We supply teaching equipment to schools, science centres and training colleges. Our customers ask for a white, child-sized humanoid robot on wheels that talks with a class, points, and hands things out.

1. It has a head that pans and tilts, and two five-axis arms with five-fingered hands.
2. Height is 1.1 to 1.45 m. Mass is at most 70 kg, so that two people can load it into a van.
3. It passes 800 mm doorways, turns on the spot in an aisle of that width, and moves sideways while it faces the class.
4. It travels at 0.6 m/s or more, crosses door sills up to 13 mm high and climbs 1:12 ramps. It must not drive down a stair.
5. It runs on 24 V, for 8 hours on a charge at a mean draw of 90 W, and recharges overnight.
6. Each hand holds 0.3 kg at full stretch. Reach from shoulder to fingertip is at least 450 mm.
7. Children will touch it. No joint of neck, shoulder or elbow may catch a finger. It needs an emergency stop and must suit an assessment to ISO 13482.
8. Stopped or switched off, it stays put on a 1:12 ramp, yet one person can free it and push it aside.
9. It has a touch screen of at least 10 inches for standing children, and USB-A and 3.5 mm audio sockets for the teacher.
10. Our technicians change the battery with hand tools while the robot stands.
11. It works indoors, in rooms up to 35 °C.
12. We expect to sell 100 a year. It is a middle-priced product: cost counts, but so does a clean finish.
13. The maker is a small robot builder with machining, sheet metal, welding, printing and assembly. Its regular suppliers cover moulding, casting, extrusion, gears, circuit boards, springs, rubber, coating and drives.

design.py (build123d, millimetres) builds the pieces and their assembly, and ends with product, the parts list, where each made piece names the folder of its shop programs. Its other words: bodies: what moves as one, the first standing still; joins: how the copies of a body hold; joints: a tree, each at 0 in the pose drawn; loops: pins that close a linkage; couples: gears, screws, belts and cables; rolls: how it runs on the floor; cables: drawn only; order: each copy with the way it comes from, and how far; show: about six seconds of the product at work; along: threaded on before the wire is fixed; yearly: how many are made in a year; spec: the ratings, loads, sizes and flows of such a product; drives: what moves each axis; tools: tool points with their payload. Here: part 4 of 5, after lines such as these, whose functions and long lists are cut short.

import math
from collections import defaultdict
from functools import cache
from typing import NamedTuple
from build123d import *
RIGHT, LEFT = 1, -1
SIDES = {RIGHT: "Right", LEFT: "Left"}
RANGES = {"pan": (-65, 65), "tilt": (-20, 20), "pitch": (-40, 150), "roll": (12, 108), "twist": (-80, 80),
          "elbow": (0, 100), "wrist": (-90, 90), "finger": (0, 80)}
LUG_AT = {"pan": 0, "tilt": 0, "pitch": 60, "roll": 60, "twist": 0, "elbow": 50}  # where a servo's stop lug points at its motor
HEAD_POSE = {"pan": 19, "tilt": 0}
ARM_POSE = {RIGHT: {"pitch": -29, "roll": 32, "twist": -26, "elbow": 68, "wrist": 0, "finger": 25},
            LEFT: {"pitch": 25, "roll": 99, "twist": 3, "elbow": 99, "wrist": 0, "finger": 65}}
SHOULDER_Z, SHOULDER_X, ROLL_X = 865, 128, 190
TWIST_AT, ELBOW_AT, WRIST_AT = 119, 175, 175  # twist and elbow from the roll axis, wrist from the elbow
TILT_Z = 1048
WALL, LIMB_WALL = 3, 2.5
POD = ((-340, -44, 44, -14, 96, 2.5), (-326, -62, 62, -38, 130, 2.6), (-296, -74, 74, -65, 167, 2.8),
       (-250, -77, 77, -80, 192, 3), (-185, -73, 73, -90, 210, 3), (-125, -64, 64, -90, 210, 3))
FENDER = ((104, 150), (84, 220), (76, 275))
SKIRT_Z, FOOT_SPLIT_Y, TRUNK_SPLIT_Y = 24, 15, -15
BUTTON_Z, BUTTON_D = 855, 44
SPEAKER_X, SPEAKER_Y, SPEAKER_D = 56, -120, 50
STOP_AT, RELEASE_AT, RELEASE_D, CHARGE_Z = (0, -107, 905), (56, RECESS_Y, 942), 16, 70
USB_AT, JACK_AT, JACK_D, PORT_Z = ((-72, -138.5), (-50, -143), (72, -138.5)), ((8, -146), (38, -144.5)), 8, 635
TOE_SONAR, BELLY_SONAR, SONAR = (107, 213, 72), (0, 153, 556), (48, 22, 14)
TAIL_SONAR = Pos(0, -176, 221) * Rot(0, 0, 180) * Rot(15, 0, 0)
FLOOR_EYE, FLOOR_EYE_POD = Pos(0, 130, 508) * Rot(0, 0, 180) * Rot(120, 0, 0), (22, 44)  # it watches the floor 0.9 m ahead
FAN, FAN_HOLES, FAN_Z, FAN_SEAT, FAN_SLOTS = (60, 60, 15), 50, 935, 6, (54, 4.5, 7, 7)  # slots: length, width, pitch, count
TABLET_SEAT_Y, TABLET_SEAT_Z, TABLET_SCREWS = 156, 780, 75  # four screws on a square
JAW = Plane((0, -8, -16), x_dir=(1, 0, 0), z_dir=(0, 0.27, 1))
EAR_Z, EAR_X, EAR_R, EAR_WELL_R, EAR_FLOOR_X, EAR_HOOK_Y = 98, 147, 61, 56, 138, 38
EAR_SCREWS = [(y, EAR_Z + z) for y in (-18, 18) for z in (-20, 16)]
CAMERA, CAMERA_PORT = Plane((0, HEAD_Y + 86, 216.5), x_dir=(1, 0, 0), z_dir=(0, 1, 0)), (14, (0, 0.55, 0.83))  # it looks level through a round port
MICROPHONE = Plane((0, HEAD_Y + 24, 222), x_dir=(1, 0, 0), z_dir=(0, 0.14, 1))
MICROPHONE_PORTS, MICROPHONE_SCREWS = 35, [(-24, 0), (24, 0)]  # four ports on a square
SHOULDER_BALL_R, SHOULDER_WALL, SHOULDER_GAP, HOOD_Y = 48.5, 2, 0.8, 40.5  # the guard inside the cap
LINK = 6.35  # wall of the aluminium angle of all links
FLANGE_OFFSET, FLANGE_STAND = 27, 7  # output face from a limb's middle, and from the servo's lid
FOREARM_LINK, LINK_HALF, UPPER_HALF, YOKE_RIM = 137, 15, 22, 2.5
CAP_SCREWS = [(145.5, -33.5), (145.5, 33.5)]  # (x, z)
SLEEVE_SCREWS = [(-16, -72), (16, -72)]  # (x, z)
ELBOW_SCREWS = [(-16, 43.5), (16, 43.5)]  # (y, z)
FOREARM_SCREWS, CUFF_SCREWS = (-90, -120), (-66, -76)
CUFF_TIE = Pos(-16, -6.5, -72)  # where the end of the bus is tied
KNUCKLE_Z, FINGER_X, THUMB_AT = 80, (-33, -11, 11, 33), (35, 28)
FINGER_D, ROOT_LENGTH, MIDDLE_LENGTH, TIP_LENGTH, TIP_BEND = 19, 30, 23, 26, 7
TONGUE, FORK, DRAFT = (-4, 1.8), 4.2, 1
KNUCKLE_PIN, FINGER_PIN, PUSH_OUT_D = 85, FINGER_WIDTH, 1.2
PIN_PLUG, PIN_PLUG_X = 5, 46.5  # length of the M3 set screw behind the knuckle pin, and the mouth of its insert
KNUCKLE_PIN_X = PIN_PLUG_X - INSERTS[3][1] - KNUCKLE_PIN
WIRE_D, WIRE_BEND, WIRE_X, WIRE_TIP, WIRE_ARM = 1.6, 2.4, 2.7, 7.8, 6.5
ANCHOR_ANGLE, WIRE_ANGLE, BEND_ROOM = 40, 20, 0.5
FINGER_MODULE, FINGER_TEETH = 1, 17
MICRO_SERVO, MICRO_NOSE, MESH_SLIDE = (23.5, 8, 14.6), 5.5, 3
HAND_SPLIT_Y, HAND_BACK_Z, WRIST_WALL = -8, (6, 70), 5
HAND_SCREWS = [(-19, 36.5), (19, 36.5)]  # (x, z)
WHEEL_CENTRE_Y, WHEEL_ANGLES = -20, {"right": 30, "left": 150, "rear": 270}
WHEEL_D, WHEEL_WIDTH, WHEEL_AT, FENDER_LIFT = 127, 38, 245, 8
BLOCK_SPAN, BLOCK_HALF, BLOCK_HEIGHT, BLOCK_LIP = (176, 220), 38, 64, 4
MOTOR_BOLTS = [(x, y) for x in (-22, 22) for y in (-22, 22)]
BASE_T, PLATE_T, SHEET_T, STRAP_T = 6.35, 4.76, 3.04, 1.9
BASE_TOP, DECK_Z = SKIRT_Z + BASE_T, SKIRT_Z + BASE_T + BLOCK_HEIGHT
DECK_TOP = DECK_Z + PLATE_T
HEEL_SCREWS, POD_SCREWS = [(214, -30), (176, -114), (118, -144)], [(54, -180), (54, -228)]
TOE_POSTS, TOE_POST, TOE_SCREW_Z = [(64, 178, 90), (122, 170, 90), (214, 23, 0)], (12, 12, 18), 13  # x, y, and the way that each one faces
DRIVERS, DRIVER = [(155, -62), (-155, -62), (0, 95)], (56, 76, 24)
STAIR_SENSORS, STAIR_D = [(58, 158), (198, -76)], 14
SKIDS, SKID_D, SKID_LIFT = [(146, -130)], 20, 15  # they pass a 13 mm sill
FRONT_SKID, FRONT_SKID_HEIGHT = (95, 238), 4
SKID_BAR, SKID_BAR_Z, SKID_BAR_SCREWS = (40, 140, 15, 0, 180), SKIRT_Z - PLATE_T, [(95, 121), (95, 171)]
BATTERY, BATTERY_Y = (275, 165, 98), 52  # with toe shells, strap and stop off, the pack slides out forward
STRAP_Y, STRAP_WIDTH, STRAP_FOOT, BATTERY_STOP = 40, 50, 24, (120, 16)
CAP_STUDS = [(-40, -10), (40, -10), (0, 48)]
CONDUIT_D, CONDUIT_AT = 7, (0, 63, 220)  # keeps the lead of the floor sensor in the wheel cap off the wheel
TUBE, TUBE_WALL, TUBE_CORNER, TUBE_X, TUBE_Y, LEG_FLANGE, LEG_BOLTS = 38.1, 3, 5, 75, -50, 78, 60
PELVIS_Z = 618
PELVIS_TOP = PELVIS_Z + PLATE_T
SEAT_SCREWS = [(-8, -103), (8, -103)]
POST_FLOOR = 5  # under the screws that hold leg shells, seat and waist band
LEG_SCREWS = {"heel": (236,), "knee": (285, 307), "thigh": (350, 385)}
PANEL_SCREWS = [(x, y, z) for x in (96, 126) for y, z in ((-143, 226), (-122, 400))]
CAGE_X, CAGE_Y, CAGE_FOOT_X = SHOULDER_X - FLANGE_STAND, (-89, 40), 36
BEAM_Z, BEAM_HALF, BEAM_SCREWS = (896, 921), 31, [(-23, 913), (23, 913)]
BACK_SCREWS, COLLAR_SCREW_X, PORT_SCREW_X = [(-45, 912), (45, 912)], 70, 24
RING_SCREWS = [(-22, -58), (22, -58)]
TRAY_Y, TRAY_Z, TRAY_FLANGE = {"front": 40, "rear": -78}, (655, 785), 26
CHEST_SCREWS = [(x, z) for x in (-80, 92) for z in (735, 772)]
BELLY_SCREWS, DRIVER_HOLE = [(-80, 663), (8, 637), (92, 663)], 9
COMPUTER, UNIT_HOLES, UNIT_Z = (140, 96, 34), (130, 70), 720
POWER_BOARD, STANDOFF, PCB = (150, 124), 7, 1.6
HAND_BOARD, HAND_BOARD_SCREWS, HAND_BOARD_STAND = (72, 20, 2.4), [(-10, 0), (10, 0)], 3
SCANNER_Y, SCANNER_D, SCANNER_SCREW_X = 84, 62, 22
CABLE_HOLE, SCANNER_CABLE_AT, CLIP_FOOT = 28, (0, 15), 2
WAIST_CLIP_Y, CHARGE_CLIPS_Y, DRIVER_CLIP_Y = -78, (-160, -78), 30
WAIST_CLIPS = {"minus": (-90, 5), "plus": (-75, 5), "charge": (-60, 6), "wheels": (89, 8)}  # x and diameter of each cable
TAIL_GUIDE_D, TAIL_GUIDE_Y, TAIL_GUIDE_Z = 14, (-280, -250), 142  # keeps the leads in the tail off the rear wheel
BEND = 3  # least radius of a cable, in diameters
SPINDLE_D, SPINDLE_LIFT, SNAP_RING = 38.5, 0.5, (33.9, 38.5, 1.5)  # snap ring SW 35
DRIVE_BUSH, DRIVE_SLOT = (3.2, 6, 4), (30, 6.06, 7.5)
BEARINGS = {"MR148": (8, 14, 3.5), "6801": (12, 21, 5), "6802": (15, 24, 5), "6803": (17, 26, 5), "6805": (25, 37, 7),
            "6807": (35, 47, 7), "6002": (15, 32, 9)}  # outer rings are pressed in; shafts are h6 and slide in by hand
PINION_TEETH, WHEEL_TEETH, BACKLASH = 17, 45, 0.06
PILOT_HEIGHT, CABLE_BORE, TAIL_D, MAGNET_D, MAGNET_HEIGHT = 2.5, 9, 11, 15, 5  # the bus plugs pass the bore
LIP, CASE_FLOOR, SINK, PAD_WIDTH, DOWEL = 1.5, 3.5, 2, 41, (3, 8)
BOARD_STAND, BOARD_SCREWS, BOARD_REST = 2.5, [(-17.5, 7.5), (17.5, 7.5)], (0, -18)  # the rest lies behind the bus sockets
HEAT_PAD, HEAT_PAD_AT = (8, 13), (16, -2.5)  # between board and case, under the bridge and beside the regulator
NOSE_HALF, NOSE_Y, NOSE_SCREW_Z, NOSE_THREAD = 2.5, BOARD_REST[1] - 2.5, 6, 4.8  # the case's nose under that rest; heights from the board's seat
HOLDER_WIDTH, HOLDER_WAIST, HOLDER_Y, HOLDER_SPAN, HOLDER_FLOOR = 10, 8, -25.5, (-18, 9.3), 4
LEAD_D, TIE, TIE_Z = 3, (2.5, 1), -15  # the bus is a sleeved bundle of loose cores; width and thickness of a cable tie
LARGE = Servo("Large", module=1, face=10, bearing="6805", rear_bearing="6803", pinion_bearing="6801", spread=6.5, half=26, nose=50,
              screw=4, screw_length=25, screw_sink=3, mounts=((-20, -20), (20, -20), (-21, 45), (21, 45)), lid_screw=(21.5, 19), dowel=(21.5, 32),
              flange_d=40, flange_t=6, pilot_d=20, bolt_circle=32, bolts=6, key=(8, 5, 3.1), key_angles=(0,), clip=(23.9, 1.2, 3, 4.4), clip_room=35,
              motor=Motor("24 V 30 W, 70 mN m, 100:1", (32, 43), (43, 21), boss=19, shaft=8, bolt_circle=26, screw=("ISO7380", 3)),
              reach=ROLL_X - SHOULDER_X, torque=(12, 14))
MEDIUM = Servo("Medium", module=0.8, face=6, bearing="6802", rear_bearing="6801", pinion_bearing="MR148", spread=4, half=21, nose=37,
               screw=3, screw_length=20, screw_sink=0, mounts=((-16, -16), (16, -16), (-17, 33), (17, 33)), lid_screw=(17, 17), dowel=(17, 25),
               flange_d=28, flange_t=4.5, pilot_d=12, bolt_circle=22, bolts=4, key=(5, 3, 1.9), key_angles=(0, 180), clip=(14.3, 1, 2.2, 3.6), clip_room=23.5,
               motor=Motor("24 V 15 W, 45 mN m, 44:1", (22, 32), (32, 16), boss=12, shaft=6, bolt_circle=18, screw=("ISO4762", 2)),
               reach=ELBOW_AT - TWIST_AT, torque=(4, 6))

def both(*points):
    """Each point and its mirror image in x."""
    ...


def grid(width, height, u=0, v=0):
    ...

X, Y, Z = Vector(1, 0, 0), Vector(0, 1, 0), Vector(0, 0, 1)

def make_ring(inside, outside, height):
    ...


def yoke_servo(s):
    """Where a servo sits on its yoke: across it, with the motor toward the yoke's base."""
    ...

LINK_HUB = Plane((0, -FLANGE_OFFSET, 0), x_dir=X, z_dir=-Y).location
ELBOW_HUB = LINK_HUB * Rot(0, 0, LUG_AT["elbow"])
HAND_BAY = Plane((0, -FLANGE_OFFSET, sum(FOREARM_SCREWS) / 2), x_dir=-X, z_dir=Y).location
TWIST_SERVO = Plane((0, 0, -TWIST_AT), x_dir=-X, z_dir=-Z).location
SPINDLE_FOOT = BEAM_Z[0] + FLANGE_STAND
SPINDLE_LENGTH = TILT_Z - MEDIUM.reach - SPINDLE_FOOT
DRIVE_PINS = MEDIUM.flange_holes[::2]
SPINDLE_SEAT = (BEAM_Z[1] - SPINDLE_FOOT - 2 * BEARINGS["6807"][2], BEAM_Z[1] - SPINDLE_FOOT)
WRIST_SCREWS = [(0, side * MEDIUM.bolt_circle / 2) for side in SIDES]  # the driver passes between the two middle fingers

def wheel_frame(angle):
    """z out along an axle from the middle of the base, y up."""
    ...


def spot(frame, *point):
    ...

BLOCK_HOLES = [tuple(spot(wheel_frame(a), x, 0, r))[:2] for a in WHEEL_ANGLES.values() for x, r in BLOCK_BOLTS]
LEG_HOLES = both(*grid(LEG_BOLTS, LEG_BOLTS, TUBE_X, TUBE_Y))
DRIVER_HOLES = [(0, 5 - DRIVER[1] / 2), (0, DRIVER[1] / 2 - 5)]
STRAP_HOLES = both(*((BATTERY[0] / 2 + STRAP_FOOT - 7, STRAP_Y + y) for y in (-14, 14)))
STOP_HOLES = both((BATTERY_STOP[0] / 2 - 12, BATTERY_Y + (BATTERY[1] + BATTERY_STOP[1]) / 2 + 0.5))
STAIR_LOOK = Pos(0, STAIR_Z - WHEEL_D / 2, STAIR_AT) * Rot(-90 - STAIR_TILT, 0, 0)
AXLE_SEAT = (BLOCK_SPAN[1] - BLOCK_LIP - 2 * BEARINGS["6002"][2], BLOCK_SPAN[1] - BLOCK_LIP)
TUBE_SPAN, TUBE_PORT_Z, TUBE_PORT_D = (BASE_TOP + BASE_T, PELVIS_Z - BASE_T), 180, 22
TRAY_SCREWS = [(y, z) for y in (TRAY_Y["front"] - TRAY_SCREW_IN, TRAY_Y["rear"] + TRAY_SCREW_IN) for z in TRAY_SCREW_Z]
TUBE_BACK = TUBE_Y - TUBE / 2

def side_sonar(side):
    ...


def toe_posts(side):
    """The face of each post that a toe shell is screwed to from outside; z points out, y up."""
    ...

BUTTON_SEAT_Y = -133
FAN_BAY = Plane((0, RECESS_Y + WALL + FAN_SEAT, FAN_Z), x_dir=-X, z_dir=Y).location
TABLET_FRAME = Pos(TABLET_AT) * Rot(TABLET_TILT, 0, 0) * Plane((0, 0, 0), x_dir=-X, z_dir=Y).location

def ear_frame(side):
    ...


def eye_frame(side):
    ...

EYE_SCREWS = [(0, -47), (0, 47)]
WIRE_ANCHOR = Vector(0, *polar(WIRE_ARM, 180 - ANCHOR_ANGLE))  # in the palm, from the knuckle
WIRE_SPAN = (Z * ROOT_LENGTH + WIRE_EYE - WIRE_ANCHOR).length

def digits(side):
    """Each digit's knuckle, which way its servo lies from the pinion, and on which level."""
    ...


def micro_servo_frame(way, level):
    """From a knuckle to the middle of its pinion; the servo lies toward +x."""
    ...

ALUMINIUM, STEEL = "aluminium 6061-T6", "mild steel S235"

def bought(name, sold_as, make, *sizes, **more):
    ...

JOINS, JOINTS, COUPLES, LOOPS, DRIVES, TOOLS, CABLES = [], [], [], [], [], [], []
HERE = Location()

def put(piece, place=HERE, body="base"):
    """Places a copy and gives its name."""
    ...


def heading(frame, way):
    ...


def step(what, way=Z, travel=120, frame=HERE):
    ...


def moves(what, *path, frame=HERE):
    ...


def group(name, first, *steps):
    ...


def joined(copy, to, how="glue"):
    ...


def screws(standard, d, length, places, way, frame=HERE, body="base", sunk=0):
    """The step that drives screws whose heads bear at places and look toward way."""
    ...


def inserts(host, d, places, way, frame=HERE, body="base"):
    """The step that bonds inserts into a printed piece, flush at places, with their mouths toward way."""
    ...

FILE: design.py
def tied(post, place, body):
    """A cable tie; it is drawn tight once its leads are plugged in."""
    return {"put": [joined(put("Cable tie", place, body), post, "tie")], "in_place": "tied"}


def then(first, move):
    """A straight step with a second move behind it."""
    return {"put": first["put"], "path": [first["from"] * first["travel"], move]}


def bearing(number, place, housing, fixed, moved):
    """A ball bearing, pressed into its housing."""
    return joined(put(f"Bearing {number} outer ring", place, fixed), housing, "press"), put(f"Bearing {number} inner ring", place, moved)


def hinge(name, on, moved, at, axis, **more):
    JOINTS.append({"name": name, "type": "hinge", "on": on, "moves": moved, "at": at, "axis": axis, **more})


def travel_of(axis, pose):
    return [end - pose[axis] for end in RANGES[axis]]


def drive(joint, by, rated, peak, speed, brake=False):
    DRIVES.append({"joint": joint, "by": list(by), "rated": rated, "peak": peak, "speed": speed, "brake": brake})


def cable(d, *runs, finish="black rubber"):
    """A cable through runs of (body, frame, corner, corner, ...): straight lengths, and an arc in each corner."""
    corners = [(body, spot(frame, *p)) for body, frame, *run in runs for p in run]
    ways = [(b - a).normalized() for (_, a), (_, b) in zip(corners, corners[1:])]
    through = [[*corners[0], ways[0]]]
    for (body, corner), before, after in zip(corners[1:], ways, ways[1:]):
        reach = max(BEND * d * (after - before).length / (after + before).length, 0.5)
        through += [[body, corner - before * reach, before], [body, corner + after * reach, after]]
    CABLES.append({"d": d, "finish": finish, "through": [*through, [*corners[-1], ways[-1]]]})


SERVO_PLUGS = {"in": (-5, -20.5), "out": (5, -20.5), "phases": (22.2, -1), "halls": (-21.5, 20.5)}  # on the servo board
MOTOR_LEADS = (8, 13.3)  # where they leave the underside of the stator
PAIR = ((-0.7, "red rubber"), (0.7, "black rubber"))  # two single wires side by side


def plug(s, name, above=0):
    """The foot of a plug on a servo's board, in the servo's frame."""
    x, y = SERVO_PLUGS[name]
    return -x, y, s.levels.board - PCB - 1 - above


def servo(s, joint, frame, fixed, moved, sense, kind, pose, speed):
    """One servo module with its case at frame: the groups that build it. Each bearing is pressed home by its outer ring before a shaft goes in."""
    _, lid_joint, floor, back, _, pad, board = s.levels
    turn = sense * (pose[kind] - LUG_AT[kind])
    output, motor = frame * Rot(0, 0, 90 + turn), frame * Pos(0, s.centres)
    rotor = motor * Rot(0, 0, 270 + 180 / PINION_TEETH - turn * WHEEL_TEETH / PINION_TEETH)
    spinning, axis = f"{joint} pinion", heading(frame, Z) * sense
    case, lid = put(f"{s.name} servo case", frame, fixed), put(f"{s.name} servo lid", frame, fixed)
    shaft, wheel = put(f"{s.name} servo shaft", output, moved), put(f"{s.name} servo wheel", output, moved)
    unit = put(f"{s.name} gearmotor", motor, fixed), put(f"{s.name} gearmotor shaft", rotor, spinning)
    pinion = joined(put(f"{s.name} servo pinion", rotor, spinning), unit[1])  # the flat drives it; retaining compound sets once the lid is on
    hinge(joint, fixed, moved, spot(frame, 0, 0, lid_joint), axis, range=travel_of(kind, pose))
    hinge(spinning, fixed, spinning, spot(motor, 0, 0, back), axis)
    COUPLES.append({"follows": spinning, "drive": joint, "ratio": -WHEEL_TEETH / PINION_TEETH, "between": [pinion, wheel]})
    drive(joint, unit, *s.torque, speed)
    holder = put("Lead holder", frame * Pos(0, 0, board), fixed)
    return [
        group(f"{joint} output", lid,
              step(bearing(s.bearing, frame * Pos(0, 0, lid_joint), lid, fixed, moved), -Z, 20, frame),
              step(bearing(s.pinion_bearing, motor * Pos(0, 0, lid_joint), lid, fixed, spinning), -Z, 20, frame),
              step(shaft, Z, 60, frame),
              *(step(put(f"{s.name} key", at, moved), X, 4, at) for at in (output * Rot(0, 0, angle) for angle in s.key_angles)),
              step(wheel, -Z, 40, frame),
              step(joined(put(f"{s.name} circlip", output * Rot(0, 0, 90), moved), shaft, "snap"), -Z, 25, frame)),
        group(f"{joint} servo", case,
              step(bearing(s.rear_bearing, frame * Pos(0, 0, pad + LIP), case, fixed, moved), Z, 30, frame),
              step([joined(put("Lid dowel", frame * Pos(at), fixed), case, "press") for at in both((*s.dowel, lid_joint - 4.5))], Z, 20, frame),
              step(unit, -Z, 40, frame),
              screws(*s.motor.screw, 6, [(x, y, floor - SINK) for x, y in s.motor_holes], Z, frame, fixed, sunk=s.face),
              step(pinion, Z, 40, frame),
              step(f"@{joint} output", Z, 50, frame),
              screws("ISO4762", 3, 2 * int((-back - FLANGE_STAND - 0.5) / 2), both((*s.lid_screw, back)), -Z, frame, fixed),
              step(joined(put("Encoder magnet", output * Pos(0, 0, board - MAGNET_HEIGHT), moved), shaft), -Z, 60, frame),
              step([joined(put("Thermal pad", frame * Pos(x, y, board), fixed), case) for x, y in both(HEAT_PAD_AT)], -Z, 20, frame),
              moves(put("Servo board", frame * Pos(0, 0, board) * Rot(0, 180, 0), fixed), Z * (-MAGNET_HEIGHT - 2), Y * -70, frame=frame),
              screws("ISO4762", 2, 6, [(x, y, board - PCB) for x, y in BOARD_SCREWS], -Z, frame, fixed),
              step(holder, -Y, 20, frame),
              screws("ISO4762", 2, 8, [(0, NOSE_Y - HOLDER_FLOOR, board + NOSE_SCREW_Z)], -Y, frame, fixed),
              tied(holder, frame * Pos(0, HOLDER_Y, board + TIE_Z), fixed))]


def mounted(s, joint, frame, body, sunk=0):
    """The steps that put a servo on its plate, and the leads of its motor's windings and Hall sensors."""
    for name, (x, y) in zip(("phases", "halls"), both(MOTOR_LEADS)):
        over = plug(s, name, 6.5)
        cable(2, (body, frame, plug(s, name), over, (x, y, over[2]), (x, y, s.levels.back - s.motor.gearhead[1])))
    return [step(f"@{joint} servo", -Z, 12, frame),
            screws("ISO4762", s.screw, s.screw_length, [(x, y, s.levels.back + s.screw_sink) for x, y in s.mounts], -Z, frame, body, sunk)]


def wheel_unit(name, frame):
    body, housing = f"{name} wheel", put("Wheel block", frame)
    unit = put("Wheel motor", frame), put("Wheel motor shaft", frame, body)
    hub_end = WHEEL_AT + WHEEL_WIDTH / 2
    hinge(body, "base", body, spot(frame, 0, 0, WHEEL_AT), heading(frame, Z))
    drive(body, unit, 5, 10, 540, brake=True)
    return [group(f"{body} unit", housing,
                  *(step(bearing("6002", frame * Pos(0, 0, z), housing, "base", body), -Z, 50, frame) for z in (sum(AXLE_SEAT) / 2, AXLE_SEAT[0])),
                  step(put("Axle", frame, body), -Z, 100, frame),
                  step(put("Bearing sleeve", frame * Pos(0, 0, BLOCK_SPAN[0] + 2)), -Z, 40, frame),
                  step(unit, -Z, 30, frame),
                  screws("ISO4762", 5, 16, [(x, y, BLOCK_SPAN[0] - 6) for x, y in MOTOR_BOLTS], -Z, frame),
                  step(put("Axle key", frame, body), X, 20, frame),
                  step(put("Omni wheel", frame, body), Z, 60, frame),
                  step(put("Axle washer", frame * Pos(0, 0, hub_end), body), Z, 20, frame),
                  screws("ISO7380", 5, 12, [(0, 0, hub_end + 2)], Z, frame, body)),
            step(f"@{body} unit")]


def chassis():
    base = put("Base plate")
    steps = [{"put": [base]}, step([joined(put("Stair sensor", Pos(x, y, BASE_TOP)), base) for x, y in both(*STAIR_SENSORS)]),
             step([put("Anti-tip skid", Pos(at)) for at in both(*SKIDS)], -Z, 10),
             step([put("Toe post", post) for side in SIDES for post in toe_posts(side)], Z, 30),
             screws("ISO4762", 4, 12, both(*((x, y, SKIRT_Z) for x, y, _ in TOE_POSTS)), -Z),
             step([put("Skid bar", Pos(x, 0)) for x, _ in both(FRONT_SKID)], -Z, 30),
             screws("ISO7380", 5, 12, both(*((x, y, SKID_BAR_Z) for x, y in SKID_BAR_SCREWS)), -Z),
             step([put("Front skid", Pos(at)) for at in both(FRONT_SKID)], -Z, 10)]
    for side, hand in SIDES.items():
        at = Pos(side * TUBE_X, TUBE_Y)
        tube = put("Leg tube", at)
        steps += [group(f"{hand} upright", tube,  # MIG fillets all round, in a jig
                        step(joined(put("Leg flange", at * Pos(0, 0, BASE_TOP)), tube, "weld"), -Z),
                        step(joined(put("Leg flange", at * Pos(0, 0, TUBE_SPAN[1])), tube, "weld"))),
                  step(f"@{hand} upright"),
                  step(joined(put("Leg bush", at * Plane((TUBE / 2, 0, TUBE_PORT_Z), z_dir=X).location), tube, "snap"), X, 20)]
    steps.append(screws("ISO4762", 6, 14, [(x, y, SKIRT_Z) for x, y in LEG_HOLES], -Z))
    for name, angle in WHEEL_ANGLES.items():
        steps += wheel_unit(name, wheel_frame(angle))
    deck, battery = put("Battery deck"), put("Battery", Pos(0, BATTERY_Y, DECK_TOP))
    return steps + [
        step([put("Wheel driver", Pos(x, y, BASE_TOP)) for x, y in DRIVERS]),
        screws("ISO4762", 4, 8, [(x + u, y + v, BASE_TOP + 2) for x, y in DRIVERS for u, v in DRIVER_HOLES], Z),
        group("deck", deck,
              step(joined(put("Cable clip 8", Pos(0, DRIVER_CLIP_Y, DECK_Z) * Rot(0, 180, 0)), deck), -Z, 20),
              step([joined(put("Cable clip 6", Pos(0, y, DECK_TOP)), deck) for y in CHARGE_CLIPS_Y], Z, 20)),
        moves("@deck", Z * 50, Y * 400),
        screws("ISO4762", 6, 75, [(x, y, DECK_TOP) for x, y in BLOCK_HOLES], Z),
        moves(battery, Z * 40, Y * 250),
        step(joined(put("Battery pad", Pos(0, STRAP_Y, DECK_TOP + BATTERY[2])), battery)),
        step(put("Battery strap"), Z, 200),
        screws("ISO4762", 4, 8, [(x, y, DECK_TOP + STRAP_T) for x, y in STRAP_HOLES], Z),
        step(put("Battery stop")),
        screws("ISO4762", 4, 10, [(x, y, DECK_TOP + PLATE_T) for x, y in STOP_HOLES], Z)]


def from_below(places):
    """Screws through the base plate, which are reached with the robot on a stand."""
    return screws("ISO4762", 4, 12, [(x, y, SKIRT_Z) for x, y in places], -Z)


def leg_shells(side):
    hand, out = SIDES[side], X * side
    toe, heel, knee, thigh = (put(f"{hand} {name} shell") for name in ("toe", "heel", "knee", "thigh"))
    axle = wheel_frame(WHEEL_ANGLES[hand.lower()])
    fender, look = axle * Pos(0, FENDER_LIFT), axle * STAIR_LOOK
    cap = put("Wheel cap", fender)
    lugs, bosses = ([(side * x, *rest) for x, *rest in places] for places in (HEEL_SCREWS, PANEL_SCREWS))

    def to_tube(tier):
        return screws("ISO4762", 3, 8, [(side * TUBE_X, TUBE_BACK - POST_FLOOR, z) for z in LEG_SCREWS[tier]], -Y)

    return [
        group(f"{hand} heel", heel, inserts(heel, 4, lugs, -Z, Pos(0, 0, BASE_TOP)), inserts(heel, 3, bosses[0::2], -Y)),
        moves(f"@{hand} heel", Z * 2, Vector(side * 60, -200, 0)), from_below(lugs), to_tube("heel"),
        group(f"{hand} knee", knee, step(joined(put(f"{hand} shin trim"), knee), -Z)),
        moves(f"@{hand} knee", Z * 90, Y * -12, out * 250), to_tube("knee"),
        moves(joined(put(f"{hand} knee trim"), knee), Z * 15, Y * -20, out * 250),
        group(f"{hand} thigh", thigh, inserts(thigh, 3, bosses[1::2], -Y), step(joined(put(f"{hand} hip trim"), thigh)),
              step(joined(put("Sonar", side_sonar(side)), thigh), Y, 30, side_sonar(side))),
        moves(f"@{hand} thigh", Z * 15, Y * -30, out * 250), to_tube("thigh"),
        step(put(f"{hand} knee panel"), -Y),
        screws("ISO4762", 3, 10, [(x, y - 4, z) for x, y, z in bosses], -Y),
        group(f"{hand} wheel cap", cap, inserts(cap, 3, CAP_STUDS, -Z, fender * Pos(0, 0, FENDER[-1][1])),
              step(joined(put("Stair sensor", look), cap), Z, 30, look)),
        group(f"{hand} toe", toe,
              step(joined(put("Wheel ring", fender), toe), Z, 30, fender),
              step(f"@{hand} wheel cap", Z, 30, fender),
              screws("ISO4762", 3, 8, [(x, y, FENDER[-1][1] - WALL) for x, y in CAP_STUDS], -Z, fender),
              step(joined(put("Sonar", Pos(side * TOE_SONAR[0], *TOE_SONAR[1:])), toe), Y, 30)),
        moves(f"@{hand} toe", (side * 3, 4, 0), (side * 2, 8, 0), (side * 30, 12, 0), heading(fender, Z) * 200),
        *(screws("ISO7380", 4, 10, [(0, 0, POST_FLOOR)], Z, post, sunk=25) for post in toe_posts(side))]


def tail():
    shell, look = put("Tail pod"), wheel_frame(WHEEL_ANGLES["rear"]) * STAIR_LOOK
    return [group("tail", shell, inserts(shell, 4, both(*POD_SCREWS), -Z, Pos(0, 0, BASE_TOP)),
                  step(joined(put("Tail arch"), shell), -Y, 80), step(joined(put("Charge socket"), shell), -Y, 40),
                  step(joined(put("Sonar", TAIL_SONAR), shell), Y, 30, TAIL_SONAR),
                  moves(joined(put("Stair sensor", look), shell), heading(look, Z) * 12, Y * 30, Z * -60)),
            moves("@tail", Y * -12, Z * 130, Y * -250), from_below(both(*POD_SCREWS))]


def shoulder_frame(side):
    """z out along the pitch axis, y up."""
    return Plane((0, 0, SHOULDER_Z), x_dir=Y * side, z_dir=X * side).location


@cache
def arm_frames(side):
    """Where each link of an arm and each of its servos stands."""
    pose = ARM_POSE[side]
    at = {"cap": Pos(0, 0, SHOULDER_Z) * Rot(pose["pitch"], 0, 0), "pitch": shoulder_frame(side) * Pos(0, 0, SHOULDER_X) * Rot(0, 0, 180)}
    at["yoke"] = at["cap"] * Plane((side * SHOULDER_X, 0, 0), x_dir=Z * -side, z_dir=X * side).location
    at["roll"] = at["yoke"] * yoke_servo(LARGE)
    at["upper arm"] = at["cap"] * Pos(side * ROLL_X, 0) * Rot(0, -side * pose["roll"], 0)
    at["twist"] = at["upper arm"] * TWIST_SERVO
    at["housing"] = at["upper arm"] * Rot(0, 0, side * pose["twist"]) * Pos(0, 0, -ELBOW_AT)
    at["bracket"] = at["housing"] * Plane((0, 0, MEDIUM.reach), x_dir=Y, z_dir=-Z).location
    at["elbow"] = at["bracket"] * yoke_servo(MEDIUM)
    at["forearm"] = at["housing"] * Rot(pose["elbow"], 0, 0)
    at["converter"] = at["forearm"] * Rot(0, 0, -90) * HAND_BAY * Pos(0, 0, HAND_BOARD_STAND)
    at["wrist"] = at["forearm"] * Pos(0, 0, -WRIST_AT) * Rot(0, 180, 0)
    at["hand"] = at["wrist"] * Rot(0, 0, -side * (90 + pose["wrist"]))
    return at


PAN_SERVO = Pos(0, 0, SPINDLE_FOOT)
NECK = PAN_SERVO * Rot(0, 0, HEAD_POSE["pan"])
NECK_YOKE = NECK * Pos(0, 0, SPINDLE_LENGTH) * Rot(0, 0, -90)
TILT_SERVO = NECK_YOKE * yoke_servo(MEDIUM)
SKULL = Pos(0, 0, TILT_Z) * Rot(0, 0, HEAD_POSE["pan"]) * Rot(HEAD_POSE["tilt"], 0, 0)
FRONT_BAY = Plane((0, TRAY_Y["front"], UNIT_Z), x_dir=-X, z_dir=Y).location
REAR_BAY = Plane((0, TRAY_Y["rear"], UNIT_Z), x_dir=X, z_dir=-Y).location
STACK = COMPUTER[2] + 11  # the second computer stands on pillars over the first, with a way for the air between them
bought("Computer pillar", f"aluminium spacer 6 x 3.2 x {STACK - 2}", make_ring, 3.2, 6, STACK - 2, material=ALUMINIUM, finish="aluminium")


def cage():
    pelvis, scanner = put("Pelvis plate"), put("Laser scanner", Pos(0, SCANNER_Y, PELVIS_Z))
    steps = [group("pelvis", pelvis, step(scanner, -Z), screws("ISO4762", 4, 10, both((SCANNER_SCREW_X, SCANNER_Y, PELVIS_TOP)), Z)),
             step("@pelvis")]
    for side, hand in SIDES.items():
        at, joint = arm_frames(side), f"{hand.lower()} shoulder pitch"
        steps += servo(LARGE, joint, at["pitch"], "base", f"{hand.lower()} shoulder", side, "pitch", ARM_POSE[side], 90)
        steps += [group(f"{hand} side", put(f"{hand} cage side"), *mounted(LARGE, joint, at["pitch"], "base")), step(f"@{hand} side")]
    seat_shell, light, foot = put("Seat shell"), put("Tail light"), PELVIS_TOP + PLATE_T
    steps += [screws("ISO4762", 6, 16, [(x, y, foot) for x, y in LEG_HOLES], Z),
              step([joined(put("Waist bush", Pos(side * TUBE_X, TUBE_Y, foot)), f"Leg flange-{3 - side}", "snap") for side in SIDES], Z, 40),
              step(joined(put("Pelvis bush", Pos(*SCANNER_CABLE_AT, PELVIS_TOP)), pelvis, "snap"), Z, 40),
              step([joined(put(f"Cable clip {d}", Pos(x, WAIST_CLIP_Y, foot)), f"{SIDES[RIGHT if x > 0 else LEFT]} cage side-1")
                    for x, d in WAIST_CLIPS.values()], Z, 40),
              group("seat", seat_shell, step(joined(light, seat_shell), -Y, 80), step(joined(put("Tail lens"), light), -Y, 30)),
              step("@seat", -Y, 250),
              screws("ISO7380", 4, 10, [(x, y, PELVIS_TOP + POST_FLOOR) for x, y in SEAT_SCREWS], Z)]
    steps += servo(MEDIUM, "neck pan", PAN_SERVO, "base", "neck", 1, "pan", HEAD_POSE, 90)
    width, beam, spindle = BEARINGS["6807"][2], put("Shoulder beam"), put("Neck spindle", NECK, "neck")
    snap_ring = put("Spindle snap ring", NECK * Pos(0, 0, SPINDLE_SEAT[0] - SNAP_RING[2]), "neck")
    steps += [group("spindle", spindle,
                    *(step(bearing("6807", Pos(0, 0, BEAM_Z[1] - k * width), beam, "base", "neck"), -Z, 30) for k in (1, 2)),
                    step(joined(snap_ring, spindle, "snap"), -Z, 20)),
              group("beam", beam, *mounted(MEDIUM, "neck pan", PAN_SERVO, "base"),
                    step([put("Drive bush", NECK * Pos(at), "neck") for at in DRIVE_PINS], Z, 30),
                    screws("ISO4762", 3, 8, [(x, y, DRIVE_BUSH[2]) for x, y in DRIVE_PINS], Z, NECK, "neck", sunk=15),
                    step("@spindle", Z, 30)),  # pressed in with a tube on the outer ring, which the collar then keeps down
              step("@beam")]
    steps += [screws("ISO7380", 5, 12, [(side * (CAGE_X + PLATE_T), y, z) for y, z in BEAM_SCREWS], X * side) for side in SIDES]
    return steps


def tray(end, way, places):
    return [moves(put("Board tray", Pos(0, TRAY_Y[end]) * Rot(0, 0, 90 - 90 * way)), Z * 22, Y * way * 50, Z * 100, Y * way * 150),
            *(screws("ISO7380", 3, 8, [(side * (CAGE_X + PLATE_T), y, z) for y, z in places], X * side) for side in SIDES)]

def trunk_fittings():
    chest, back, belly, band, housing = (put(name) for name in ("Chest shell", "Back shell", "Belly shell", "Rear waist band", "Tablet housing"))
    panel, holes, square = put("Back panel"), grid(*UNIT_HOLES), grid(TABLET_SCREWS, TABLET_SCREWS, 0, TABLET_SEAT_Z)
    button, release = (Plane(at, z_dir=-Y).location for at in ((0, BUTTON_SEAT_Y, BUTTON_Z), RELEASE_AT))
    return [
        *tray("front", 1, TRAY_SCREWS[:2]),
        moves(put("Interaction computer", FRONT_BAY), Y * 10, Z * 350),
        step([put("Computer pillar", FRONT_BAY * Pos(x, y, 2)) for x, y in holes], Y, 40),
        step(put("Navigation computer", FRONT_BAY * Pos(0, 0, STACK)), Z, 350),
        screws("ISO4762", 3, 50, [(x, y, STACK + 2) for x, y in holes], Z, FRONT_BAY),
        step(put("Collar")), screws("ISO4762", 4, 10, both((COLLAR_SCREW_X, 0, BEAM_Z[1] + 3)), Z),
        group("tablet housing", housing, inserts(housing, 4, [(x, TABLET_SEAT_Y, z) for x, z in square], -Y)),
        group("chest", chest, inserts(chest, 4, [(x, TRAY_Y["front"], z) for x, z in CHEST_SCREWS], -Y),
              step(joined(put("Front waist band"), chest), -Z), step("@tablet housing", Y),
              screws("ISO4762", 4, 12, [(x, TABLET_SEAT_Y - 4, z) for x, z in square], -Y),
              step(joined(put("Tablet", TABLET_FRAME), housing), Z, 30, TABLET_FRAME)),
        step("@chest", Y, 250),
        screws("ISO4762", 4, 10, [(x, TRAY_Y["front"] - SHEET_T, z) for x, z in CHEST_SCREWS], -Y),
        group("belly", belly, inserts(belly, 4, [(x, TRAY_Y["front"], z) for x, z in BELLY_SCREWS], -Y),
              step(joined(put("Scan window"), belly), Y, 80), step(joined(put("Sonar", Pos(BELLY_SONAR)), belly), Y, 30),
              step(joined(put("Stair sensor", FLOOR_EYE * Rot(180, 0, 0)), belly), -Z, 40, FLOOR_EYE)),
        step("@belly", Y, 250),
        screws("ISO4762", 4, 10, [(x, TRAY_Y["front"] - SHEET_T, z) for x, z in BELLY_SCREWS], -Y),
        *tray("rear", -1, TRAY_SCREWS[2:]),
        step([put("Board spacer", REAR_BAY * Pos(x, y)) for x, y in holes], -Y),
        step(put("Power board", REAR_BAY * Pos(0, 0, STANDOFF)), -Y),
        screws("ISO4762", 3, 12, [(x, y, STANDOFF + PCB) for x, y in holes], Z, REAR_BAY),
        group("back panel", joined(panel, back), inserts(panel, 3, grid(FAN_HOLES, FAN_HOLES), Z, FAN_BAY)),
        group("back", back, step(joined(put("Nape"), back)), step("@back panel", -Y), step(joined(band, back), -Z),
              step(put("Fan", FAN_BAY), Y, 80), screws("ISO4762", 3, 20, [(x, y, FAN[2]) for x, y in grid(FAN_HOLES, FAN_HOLES)], Z, FAN_BAY),
              moves(put("Stop button", Pos(STOP_AT)), Z * 26, Y * -60), step(put("Stop button nut", Pos(STOP_AT) * Pos(0, 0, -WALL - 3)), -Z, 22),
              step(put("Release button", release), -Y, 70), step(put("Stop button nut", release * Pos(0, 0, -WALL - 3)), Y, 60),
              step([joined(put("USB socket", Pos(at)), band) for at in USB_AT], Y, 40),
              step([joined(put("Audio socket", Plane((x, y, PORT_Z), z_dir=Y).location), band) for x, y in JACK_AT], Y, 40),
              step(put("Power button", button), -Y, 40), step(put("Power button nut", button * Pos(0, 0, -WALL - 3)), Y, 40),
              step([joined(put("Loudspeaker", Plane(at, z_dir=Y).location), back) for at in both((SPEAKER_X, SPEAKER_Y, BUTTON_Z))], Y)),
        step("@back", -Y, 250),
        screws("ISO4762", 4, 10, [(x, -BEAM_HALF - 3, z) for x, z in BACK_SCREWS], -Y),
        screws("ISO4762", 3, 8, both((PORT_SCREW_X, TRAY_Y["rear"] - POST_FLOOR, PORT_Z)), -Y)]


def neck_and_head():
    link, crown = SKULL * Rot(0, 0, -90) * Rot(0, 180, 0), SKULL * MICROPHONE.location
    frame, face, skull = (put(name, SKULL, "head") for name in ("Head frame", "Face shell", "Skull shell"))
    yoke, deck, eyes = put("Neck yoke", NECK_YOKE, "neck"), FOREARM_LINK + SHEET_T, []
    _, tilt_screws = mounted(MEDIUM, "neck tilt", TILT_SERVO, "neck")
    for side in SIDES:
        eye = SKULL * eye_frame(side)
        lens = joined(put("Eye lens", eye * Pos(0, 0, -2), "head"), face)
        eyes += [step(lens, Z, 30, eye), step(joined(put("Eye ring", eye * Pos(0, 0, 1), "head"), lens), Z, 30, eye),
                 inserts(face, 3, EYE_SCREWS, -Z, eye * Pos(0, 0, -9), "head"), step(put("Eye display", eye * Pos(0, 0, -9), "head"), -Z, 30, eye),
                 screws("ISO4762", 3, 8, [(x, y, -11) for x, y in EYE_SCREWS], -Z, eye, "head")]
    steps = [
        step(yoke), flange_screws(MEDIUM, NECK_YOKE, "neck"), pilot_bush(MEDIUM, yoke, NECK_YOKE, "neck"),
        *servo(MEDIUM, "neck tilt", TILT_SERVO, "neck", "head", -1, "tilt", HEAD_POSE, 60),
        moves("@neck tilt servo", Z * -9.5, Y * -80, frame=TILT_SERVO),
        *(moves(screw, Z * -22, X * x, Y * -80, frame=TILT_SERVO) for screw, (x, _) in zip(tilt_screws["put"], MEDIUM.mounts)),
        step(put("Head link", link, "head"), -X, 80, SKULL), flange_screws(MEDIUM, link * LINK_HUB, "head"),
        step(frame, Z, 120, SKULL),
        *(step(joined(put("Ear bush", SKULL * ear_frame(side) * Pos(0, 0, SHEET_T - EAR_FLOOR_X), "head"), frame), X * side, 20, SKULL) for side in SIDES),
        screws("ISO4762", 3, 8, [(x, y, deck) for x, y in MEDIUM.flange_holes], Z, SKULL, "head"),
        group("face", face, *eyes, step(joined(put("Camera", SKULL * CAMERA.location, "head"), face), -Z, 30, SKULL * CAMERA.location),
              inserts(face, 3, MICROPHONE_SCREWS, -Z, crown * Pos(0, 0, 2), "head"), step(put("Microphone ring", crown, "head"), -Z, 30, crown),
              screws("ISO4762", 3, 8, [(x, y, 0) for x, y in MICROPHONE_SCREWS], -Z, crown, "head"),
              step(joined(put("Front neck bowl", SKULL, "head"), face), -JAW.z_dir, 60, SKULL)),
        group("skull", skull, step(joined(put("Rear neck bowl", SKULL, "head"), skull), -JAW.z_dir, 60, SKULL)),
        step("@face", Y, 200, SKULL), moves("@skull", Y * -35, (0, -160, 70), frame=SKULL)]
    for side in SIDES:
        ear = SKULL * ear_frame(side)
        steps += [screws("ISO7380", 3, 6, [(side * (EAR_FLOOR_X + WALL), y, z) for y, z in EAR_SCREWS], X * side, SKULL, "head"),
                  step(joined(put("Ear lamp", ear * Pos(0, 0, EAR_FLOOR_X + WALL), "head"), face), Z, 30, ear),
                  step(put("Ear ring", ear, "head"), Z, 30, ear),
                  step(joined(joined(put("Ear disc", ear, "head"), face, "snap"), skull, "snap"), Z, 40, ear)]
    return steps


def flange_screws(s, frame, body):
    return screws("ISO4762", s.screw, int(LINK + s.flange_t), [(x, y, LINK) for x, y in s.flange_holes], Z, frame, body)


def pilot_bush(s, link, frame, body):
    """Guards the cable where it leaves a hollow shaft through a link."""
    return step(joined(put(f"{s.name} pilot bush", frame * Pos(0, 0, LINK), body), link), Z, 10, frame)


def clamshell(halves, places, way, frame, body, shell_path=(), cover_path=(), grip=LINK, beside=None):
    """A shell with its inserts and a cover, screwed together through the link between them."""
    shell, cover = (half if half.startswith("@") else put(half, frame, body) for half in halves)
    drawn = screws("ISO4762", 3, int(grip) + 8, [Vector(at) + way * 3 for at in places], way, frame, body, sunk=85)
    return [group(f"{body} shell", shell, inserts(shell, 3, [Vector(at) - way * grip for at in places], way, frame, body)),
            moves(f"@{body} shell", *(shell_path or [way * -90]), frame=frame),
            moves(cover, *(cover_path or [way * 95]), frame=frame),
            drawn if beside is None else then(drawn, beside)]


def curled(curl):
    """The places of a fingertip and its wire link, from the knuckle, when the root is bent by curl."""
    joint = spot(Rot(-curl, 0, 0), 0, 0, ROOT_LENGTH)
    line = joint - WIRE_ANCHOR
    swing = math.degrees(math.acos((line.length ** 2 + WIRE_SPAN ** 2 - WIRE_ARM ** 2) / (2 * line.length * WIRE_SPAN)))
    wire = Pos(WIRE_ANCHOR) * Rot(-math.degrees(math.atan2(line.Y, line.Z)) - swing, 0, 0)
    eye = spot(wire, 0, 0, WIRE_SPAN) - joint
    return Pos(joint) * Rot(math.degrees(math.atan2(eye.Z, eye.Y)) - WIRE_ANGLE, 0, 0), wire


def finger(name, hand, knuckle, way, level, pose):
    """The steps that fit a finger, and the step that fits its servo."""
    curl, axis = pose["finger"], heading(knuckle, -X)
    root_at, (tip_at, wire_at) = knuckle * Rot(-curl, 0, 0), (knuckle * place for place in curled(curl))
    seat_at = micro_servo_frame(way, level)
    line = math.degrees(math.atan2(seat_at.position.Z, seat_at.position.Y))
    tooth = 2 * line + curl + 180 + 180 / FINGER_TEETH
    root, tip = put("Finger root", root_at, name), put("Fingertip", tip_at, f"{name} tip")
    unit = (put("Finger servo", knuckle * seat_at, hand),
            put("Finger pinion", knuckle * seat_at * Rot(tooth if way > 0 else 180 - tooth, 0, 0), f"{name} pinion"))
    hinge(name, hand, name, knuckle.position, axis, range=travel_of("finger", pose))
    hinge(f"{name} tip", name, f"{name} tip", tip_at.position, axis)
    hinge(f"{name} link", hand, f"{name} link", spot(wire_at, FORK + 2, 0, 0), axis)
    hinge(f"{name} pinion", hand, f"{name} pinion", (knuckle * seat_at).position, axis)
    LOOPS.append({"between": [f"{name} link", f"{name} tip"], "at": spot(wire_at, FORK + 2, 0, WIRE_SPAN), "axis": axis})
    COUPLES.append({"follows": f"{name} pinion", "drive": name, "ratio": -1, "between": [unit[1], root]})
    drive(name, unit, 0.25, 0.28, 80)
    return [moves(put("Finger link", wire_at, f"{name} link"), X * -4, Z * 40, frame=knuckle),
            moves(tip, X * 3.4, Z * 40, frame=tip_at),
            moves(root, Y * -40, frame=root_at),
            step(joined(put("Finger pin", tip_at * Pos(-FINGER_PIN / 2, 0) * Rot(0, 90, 0), f"{name} tip"), tip, "press"), X, 20, tip_at)
            ], moves(unit, Z * (0.1 - MESH_SLIDE), Y * -40, frame=knuckle)


def hand_steps(side, frame):
    hand, body = SIDES[side], f"{SIDES[side].lower()} hand"
    palm = put(f"{hand} palm", frame, body)
    layout = digits(side)
    fitted = {name: finger(f"{hand.lower()} {name}", body, frame * knuckle, way, level, ARM_POSE[side]) for name, (knuckle, way, level) in layout.items()}
    thumb_pin = put("Finger pin", frame * Pos(-side * THUMB_AT[0], 0, THUMB_AT[1] - FINGER_PIN / 2), body)
    knuckle_pin = put("Knuckle pin", frame * Pos(KNUCKLE_PIN_X, 0, KNUCKLE_Z) * Rot(0, 90, 0), body)
    set_screw = put("Knuckle set screw", frame * Pos(KNUCKLE_PIN_X + KNUCKLE_PIN + PIN_PLUG, 0, KNUCKLE_Z) * Rot(0, 90, 0), body)
    TOOLS.append({"on": palm, "at": spot(frame, 0, 20, 60), "payload_kg": 0.3})
    return [group(f"{body} palm", palm,
                  inserts(palm, 3, [(x, HAND_SPLIT_Y, z) for x, z in HAND_SCREWS], -Y, frame, body), inserts(palm, 3, [(PIN_PLUG_X, 0, KNUCKLE_Z)], X, frame, body),
                  *fitted["thumb"][0], step(thumb_pin, -Z, 45, frame),
                  *(one for name in list(layout)[1:] for one in fitted[name][0]),
                  step(knuckle_pin, X, 100, frame), step(set_screw, X, 12, frame),
                  *(fitted[name][1] for name in sorted(layout, key=lambda name: -layout[name][2]))),
            step(f"@{body} palm", Z, 30, frame),
            screws("ISO4762", 3, 10, [(x, y, WRIST_WALL) for x, y in WRIST_SCREWS], Z, frame, body),
            step(put(f"{hand} hand back", frame, body), -Y, 50, frame),
            screws("ISO4762", 3, 10, [(x, HAND_SPLIT_Y - 5, z) for x, z in HAND_SCREWS], -Y, frame, body)]


def arm(side):
    hand, at, pose = SIDES[side], arm_frames(side), ARM_POSE[side]
    shoulder, upper, housing, forearm, palm, roll, twist, elbow, wrist = (f"{hand.lower()} {name}" for name in (
        "shoulder", "upper arm", "elbow housing", "forearm", "hand", "shoulder roll", "arm twist", "elbow", "wrist"))
    lid, link_at = FLANGE_STAND - FLANGE_OFFSET, at["forearm"] * Rot(0, 0, -90)
    servos = [*servo(LARGE, roll, at["roll"], shoulder, upper, side, "roll", pose, 90),
              *servo(MEDIUM, twist, at["twist"], upper, housing, -side, "twist", pose, 120),
              *servo(MEDIUM, elbow, at["elbow"], housing, forearm, -1, "elbow", pose, 120)]
    yoke, bracket = put("Large yoke", at["yoke"], shoulder), put("Medium yoke", at["bracket"], housing)
    upper_link, link = put("Upper arm link", at["upper arm"], upper), put("Forearm link", link_at, forearm)
    unit = put("Wrist servo", at["wrist"], forearm), put("Wrist flange", at["hand"], palm)
    hinge(wrist, forearm, palm, at["wrist"].position, heading(at["forearm"], Z) * side, range=travel_of("wrist", pose))
    drive(wrist, unit, 1, 2, 150)
    _, roll_screws = mounted(LARGE, roll, at["roll"], shoulder, sunk=LARGE.motor.gearhead[1] + LARGE.motor.can[1] + LARGE.screw_sink)
    cuff, cover = put("Cuff", at["forearm"], forearm), put("Elbow cover", at["housing"], housing)
    parked = {"aside": {cuff: heading(link_at, Z * -32)}}  # the cuff waits lower on its link until the elbow is shut
    return servos + [
        group(f"{elbow} cover", cover, step(joined(put("Elbow guard", at["housing"], housing), cover), -X, 90, at["housing"])),
        group(f"{forearm} frame", link,
              step(unit, Z, 40, at["wrist"]),
              screws("ISO4762", 3, 12, [(x, y, LINK - FOREARM_LINK) for x, y in MEDIUM.flange_holes], Z, link_at, forearm),
              pilot_bush(MEDIUM, link, link_at * Pos(0, 0, -FOREARM_LINK), forearm),
              step(cuff, Z, 120, link_at),
              *hand_steps(side, at["hand"])),
        group(f"{hand} arm", upper_link,
              *mounted(MEDIUM, twist, at["twist"], upper),
              step(bracket, Z, 30, at["bracket"]), flange_screws(MEDIUM, at["bracket"], housing), pilot_bush(MEDIUM, bracket, at["bracket"], housing),
              *mounted(MEDIUM, elbow, at["elbow"], housing)),
        step(put("Shoulder ring", shoulder_frame(side)), X * side, 60),
        screws("ISO7380", 4, 8, [(x, y, CAGE_X + PLATE_T + WALL) for x, y in RING_SCREWS], Z, shoulder_frame(side)),
        step(yoke, Z, 40, at["yoke"]), flange_screws(LARGE, at["yoke"], shoulder), pilot_bush(LARGE, yoke, at["yoke"], shoulder),
        moves(f"@{roll} servo", Z * -2.5, (0, -1.8, -0.5), Z * -4.5, (0, -8, -3), Y * -60, frame=at["roll"]), then(roll_screws, X * side * 60),
        moves(put("Shoulder guard", at["cap"] * Pos(side * ROLL_X, 0) * Rot(0, 90 - 90 * side, 0), shoulder), Y * 50, X * side * 90, frame=at["cap"]),
        moves(f"@{hand} arm", Y * -3, Z * -100, frame=at["upper arm"]), flange_screws(LARGE, at["upper arm"] * LINK_HUB, upper),
        pilot_bush(LARGE, upper_link, at["upper arm"] * LINK_HUB, upper),
        *clamshell((f"{hand} sleeve rear", f"{hand} sleeve front"), [(x, -FLANGE_OFFSET, z) for x, z in SLEEVE_SCREWS], Y, at["upper arm"], upper),
        *clamshell((f"{hand} cap rear", f"{hand} cap front"), [(side * x, lid + SHOULDER_WALL, z) for x, z in CAP_SCREWS], Y, at["cap"], shoulder,
                   shell_path=[Y * -45, (side * 20, -45, 0)], cover_path=[Y * 52, (side * 20, 14, 0), (side * 10, 40, 0)],
                   grip=LINK + SHOULDER_WALL, beside=X * side * 70),
        moves(f"@{forearm} frame", X * -2.8, Z * -120, frame=at["forearm"]), flange_screws(MEDIUM, link_at * ELBOW_HUB, forearm),
        pilot_bush(MEDIUM, link, link_at * LINK_HUB, forearm),
        *(one if "group" in one else one | parked
          for one in clamshell(("Elbow shell", f"@{elbow} cover"), [(lid, y, z) for y, z in ELBOW_SCREWS], X, at["housing"], housing,
                               shell_path=[X * -42, Y * -100], cover_path=[X * 15, (10, 2.5, 0), X * 70])),
        screws("ISO4762", 3, 8, [(0, 3 - FLANGE_OFFSET, z) for z in CUFF_SCREWS], Y, link_at, forearm), tied(cuff, at["forearm"] * CUFF_TIE, forearm),
        step([put("Converter spacer", at["converter"] * Pos(x, y, -HAND_BOARD_STAND), forearm) for x, y in HAND_BOARD_SCREWS], Z, 60, at["converter"]),
        step(put("Hand converter", at["converter"], forearm), Z, 60, at["converter"]),
        screws("ISO4762", 3, 10, [(x, y, HAND_BOARD[2]) for x, y in HAND_BOARD_SCREWS], Z, at["converter"], forearm),
        *clamshell(("Forearm shell", "Forearm cover"), [(-FLANGE_OFFSET, 0, z) for z in FOREARM_SCREWS], X, at["forearm"], forearm)]


ORDER = [*chassis(), *leg_shells(RIGHT), *leg_shells(LEFT), *tail(), *cage(), *trunk_fittings(), *neck_and_head(), *arm(RIGHT), *arm(LEFT)]


# ---------------------------------------------------------------- cables

# Sockets of the power board, from its middle
POWER_PLUGS = {"battery": (-56, -52), "charge": (-20, -54), "interaction": (0, -54), "navigation": (22, -54), "wheels": (54, -51),
               "left arm": (-52, 54), "release": (-39.5, 54), "stop": (-26, 54), "switch": (-9, 54), "fan": (5, 54), "neck": (19, 54), "right arm": (45, 54)}
SERVICE_LOOP = ((70, -20, -80), (70, 2, -93))  # in the chest, from each shoulder's pitch servo
TWIST_LOOP = ((-22, -23, -67), (-22, 2, -67))  # in the upper arm, over the twist servo
HAND_PLUGS = {"in": (-30.5, -4.5), "wrist": (-22, 0), "hand": (32, 0)}


def fixed(*points):
    return "base", HERE, *points


def from_board(name, rise=26, pin=0):
    """The start of a cable at a socket of the power board."""
    (x, y), top = POWER_PLUGS[name], STANDOFF + PCB
    return "base", REAR_BAY, (x + pin, y, top + 1), (x + pin, y, top + rise)


def from_converter(name, body, frame):
    return body, frame, (*HAND_PLUGS[name], HAND_BOARD[2] + 1), (*HAND_PLUGS[name], FLANGE_OFFSET - HAND_BOARD_STAND)


def from_driver(k, x, y, rise):
    """The start of a cable at a socket on top of a wheel driver."""
    return "base", Pos(*DRIVERS[k], BASE_TOP + DRIVER[2]), (x, y, 0), (x, y, rise)


def into(run):
    """The same run as the end of a cable."""
    return *run[:2], *run[:1:-1]


def past_tie(s, name, rise):
    """From one of a servo's bus sockets up its lead holder."""
    x, _, z = plug(s, name)
    lane = math.copysign(HOLDER_WAIST - LEAD_D, x) / 2, HOLDER_Y + LEAD_D / 2
    return plug(s, name), (*lane, z - 9), (*lane, z - rise)


def at_plug(s, body, frame, rise=24):
    """The end of a cable at a servo's bus socket."""
    return into((body, frame, *past_tie(s, "in", rise)))


def through_shaft(s, body, frame, rise=23, loop=()):
    """From a servo's second bus socket on through its hollow shaft, along the far side of the bore."""
    run, lane = (*past_tie(s, "out", rise), *loop), (0.5, 2.4)
    return body, frame, *run, (*lane, run[-1][2]), (*lane, -20)


def past_waist(name, x, y):
    """Through a cable's clip on the pelvis and down its leg tube, x and y from the tube's middle."""
    lane, d = WAIST_CLIPS[name]
    z, x = PELVIS_TOP + PLATE_T + CLIP_FOOT + d / 2, math.copysign(TUBE_X, lane) + x
    return fixed((lane, WAIST_CLIP_Y - 5 * d, z), (lane, WAIST_CLIP_Y + 8, z), (x, TUBE_Y + y, z + 2), (x, TUBE_Y + y, PELVIS_Z - 60))


def base_cables():
    right, left, front = range(3)
    rear, port, on_deck, under_deck = BATTERY_Y - BATTERY[1] / 2, TUBE_PORT_Z, DECK_TOP + CLIP_FOOT + 3, DECK_Z - CLIP_FOOT - 4
    for name, pin, x, y, end, finish in (("minus", -3.6, -7, 2, -26, "black rubber"), ("plus", 3.6, -1, -2, -14, "red rubber")):
        cable(5, from_board("battery", 30, pin), past_waist(name, x, y),
              fixed((x - TUBE_X, TUBE_Y + y, port - 4), (end, TUBE_Y + y, port - 4), (end, rear, port - 4)), finish=finish)
    cable(6, from_board("charge"), past_waist("charge", 4, 5),
          fixed((-TUBE_X, TUBE_Y + 3, port + 4), (0, TUBE_Y, port + 4), (0, TUBE_Y, on_deck), (0, -185, on_deck), (0, -236, TAIL_GUIDE_Z),
                (0, -300, TAIL_GUIDE_Z), (0, -300, CHARGE_Z), (0, POD[0][0] + 20, CHARGE_Z)))
    cable(8, from_board("wheels")[:3], fixed((51, -122, 669)), past_waist("wheels", 0, 8),
          fixed((TUBE_X - 8, TUBE_Y, port), (DRIVERS[right][0] + 5, TUBE_Y, port)), into(from_driver(right, 5, 0, 40)))
    cable(8, from_driver(right, -15, -22, 66), into(from_driver(left, 15, -22, 66)))
    cable(8, from_driver(left, 15, 20, under_deck - BASE_TOP - DRIVER[2]), fixed((-105, -25, under_deck), (0, -25, under_deck), (0, DRIVER_CLIP_Y + 10, under_deck)),
          into(from_driver(front, 3, -20, under_deck - BASE_TOP - DRIVER[2])))
    cable(2, fixed((127, -70, 42), (120, -70, 42), (120, -70, BASE_TOP)), finish="green rubber")  # bonds the frame to the negative rail
    motors = {name: wheel_frame(angle) for name, angle in WHEEL_ANGLES.items()}
    for k, (d, along) in enumerate(((6, 90), (2.5, 48))):  # windings and encoder; brake
        inlet = (-23, 12, along)
        cable(d, from_driver(right, -5 - 10 * k, 22, 22), ("base", motors["right"], (12 * k - 48, 13, along + 6), inlet))
        cable(d, from_driver(front, -15, -8 - 12 * k, 22), ("base", motors["left"], inlet))
        cable(d, from_driver(left, 10 * k - 5, -22, 22 - 8 * k), fixed((-130, 20 * k - 120, 76 - 8 * k)),
              ("base", motors["rear"], (-55, 12, along + 20 * k), inlet))


def sensor_leads():
    right, left, front = range(3)
    sonar, stair = ((0, -SONAR[2], 0), (0, -SONAR[2] - 9, 0)), ((0, 0, 8), (0, 0, 14))
    for side, k in ((RIGHT, right), (LEFT, left)):
        axle = wheel_frame(WHEEL_ANGLES[SIDES[side].lower()])
        cable(2.5, ("base", axle * STAIR_LOOK, *stair),
              ("base", axle * Pos(0, FENDER_LIFT), (12, 46, 288), (*CONDUIT_AT[:2], FENDER[-1][1] + 9), (*CONDUIT_AT[:2], CONDUIT_AT[2] - 16)),
              into(from_driver(k, side * 25, 22, 70)))
        cable(2.5, ("base", side_sonar(side), *sonar), into(from_driver(k, side * 25, 10, 80)))
        cable(2.5, ("base", Pos(side * TOE_SONAR[0], *TOE_SONAR[1:]), *sonar), into(from_driver(front, side * 15, 22, 18)))
        for (x, y), driver in zip(STAIR_SENSORS, (front, k)):
            cable(2.5, ("base", Pos(side * x, y, BASE_TOP), stair[0], (0, 0, DRIVER[2] + 10)), into(from_driver(driver, side * 25, 0, 10)))
    cable(2.5, ("base", wheel_frame(WHEEL_ANGLES["rear"]) * STAIR_LOOK, *stair),
          fixed((-5, -298, 64), (-5, -298, TAIL_GUIDE_Z), (-5, -236, TAIL_GUIDE_Z), (-10, -185, 108), (-24, -110, 108)), into(from_driver(left, -15, -22, 50)))
    cable(2.5, ("base", TAIL_SONAR, *sonar, (0, -SONAR[2] - 9, -34)), fixed((-8, -150, 112), (-24, -112, 112)), into(from_driver(left, -25, -22, 58)))


def trunk_cables():
    media, navigation = (TRAY_Y["front"] + 16 + stand for stand in (0, STACK))
    low, high, lane = UNIT_Z - COMPUTER[1] / 2, UNIT_Z + COMPUTER[1] / 2, TRAY_Z[0] - 9
    cable(6, from_board("interaction", 34), fixed((37, -118, lane), (37, media, lane), (37, media, low)))
    cable(5, from_board("navigation", 22), fixed((47, -107, lane), (47, navigation, lane), (47, navigation, low)))
    cable(4, fixed((58, media, UNIT_Z), (78, media, UNIT_Z), (78, navigation, UNIT_Z), (58, navigation, UNIT_Z)))
    cable(4, from_board("switch"), fixed((-9, -112, 800), (0, -94, 825), (0, -94, BUTTON_Z), (0, BUTTON_SEAT_Y + 22, BUTTON_Z)))
    cable(4, from_board("stop"), fixed((-22, STOP_AT[1], 856), (-4, STOP_AT[1], 872), (-4, STOP_AT[1], STOP_AT[2] - 24)))
    cable(3, from_board("release", 18), fixed((-36, -100, 800), (-20, -76, 812), (30, -62, 845), (28, -56, 925), Vector(RELEASE_AT) + Y * 34, Vector(RELEASE_AT) + Y * 20))
    cable(2.5, from_board("fan"), fixed((14, -108, 810), (20, -71, 870), (20, -71, FAN_Z - FAN[1] / 2)))
    cable(4, fixed((0, media, high), (0, media, TABLET_SEAT_Z + 2), (0, 170, TABLET_SEAT_Z + 2), spot(TABLET_FRAME, 0, -28, -7)))
    cable(3, fixed((24, navigation, low), (24, navigation, 656), (42, 66, 637), (42, 15, 637),
                   (*SCANNER_CABLE_AT, 637), (*SCANNER_CABLE_AT, 609), (0, SCANNER_Y - SCANNER_D / 2, 609)))
    for x, y, sensor in ((-38, 20, (Pos(BELLY_SONAR), (0, -SONAR[2] - 12, 0), (0, -SONAR[2], 0))), (-42, 12, (FLOOR_EYE, (0, 0, -20), (0, 0, -8)))):
        cable(2.5, fixed((x, navigation, low), (x, navigation, 637), (x, y, 637), (-6, y, 637), (-6, y, 572)), ("base", *sensor))
    for (x, y), end in zip(USB_AT + JACK_AT, (-54, -48, 56, -42, 52)):
        cable(2, fixed((x, y + 17, PORT_Z + 3), (x, y + 25, PORT_Z + 3), (end, -104, lane + 5), (end, media, lane + 5), (end, media, low)))
    for side in SIDES:
        cable(2.5, fixed((side * 26, media, high), (side * 26, media, 795), (side * 26, -30, 795),
                         (side * SPEAKER_X, -80, BUTTON_Z), (side * SPEAKER_X, SPEAKER_Y + 24, BUTTON_Z)))
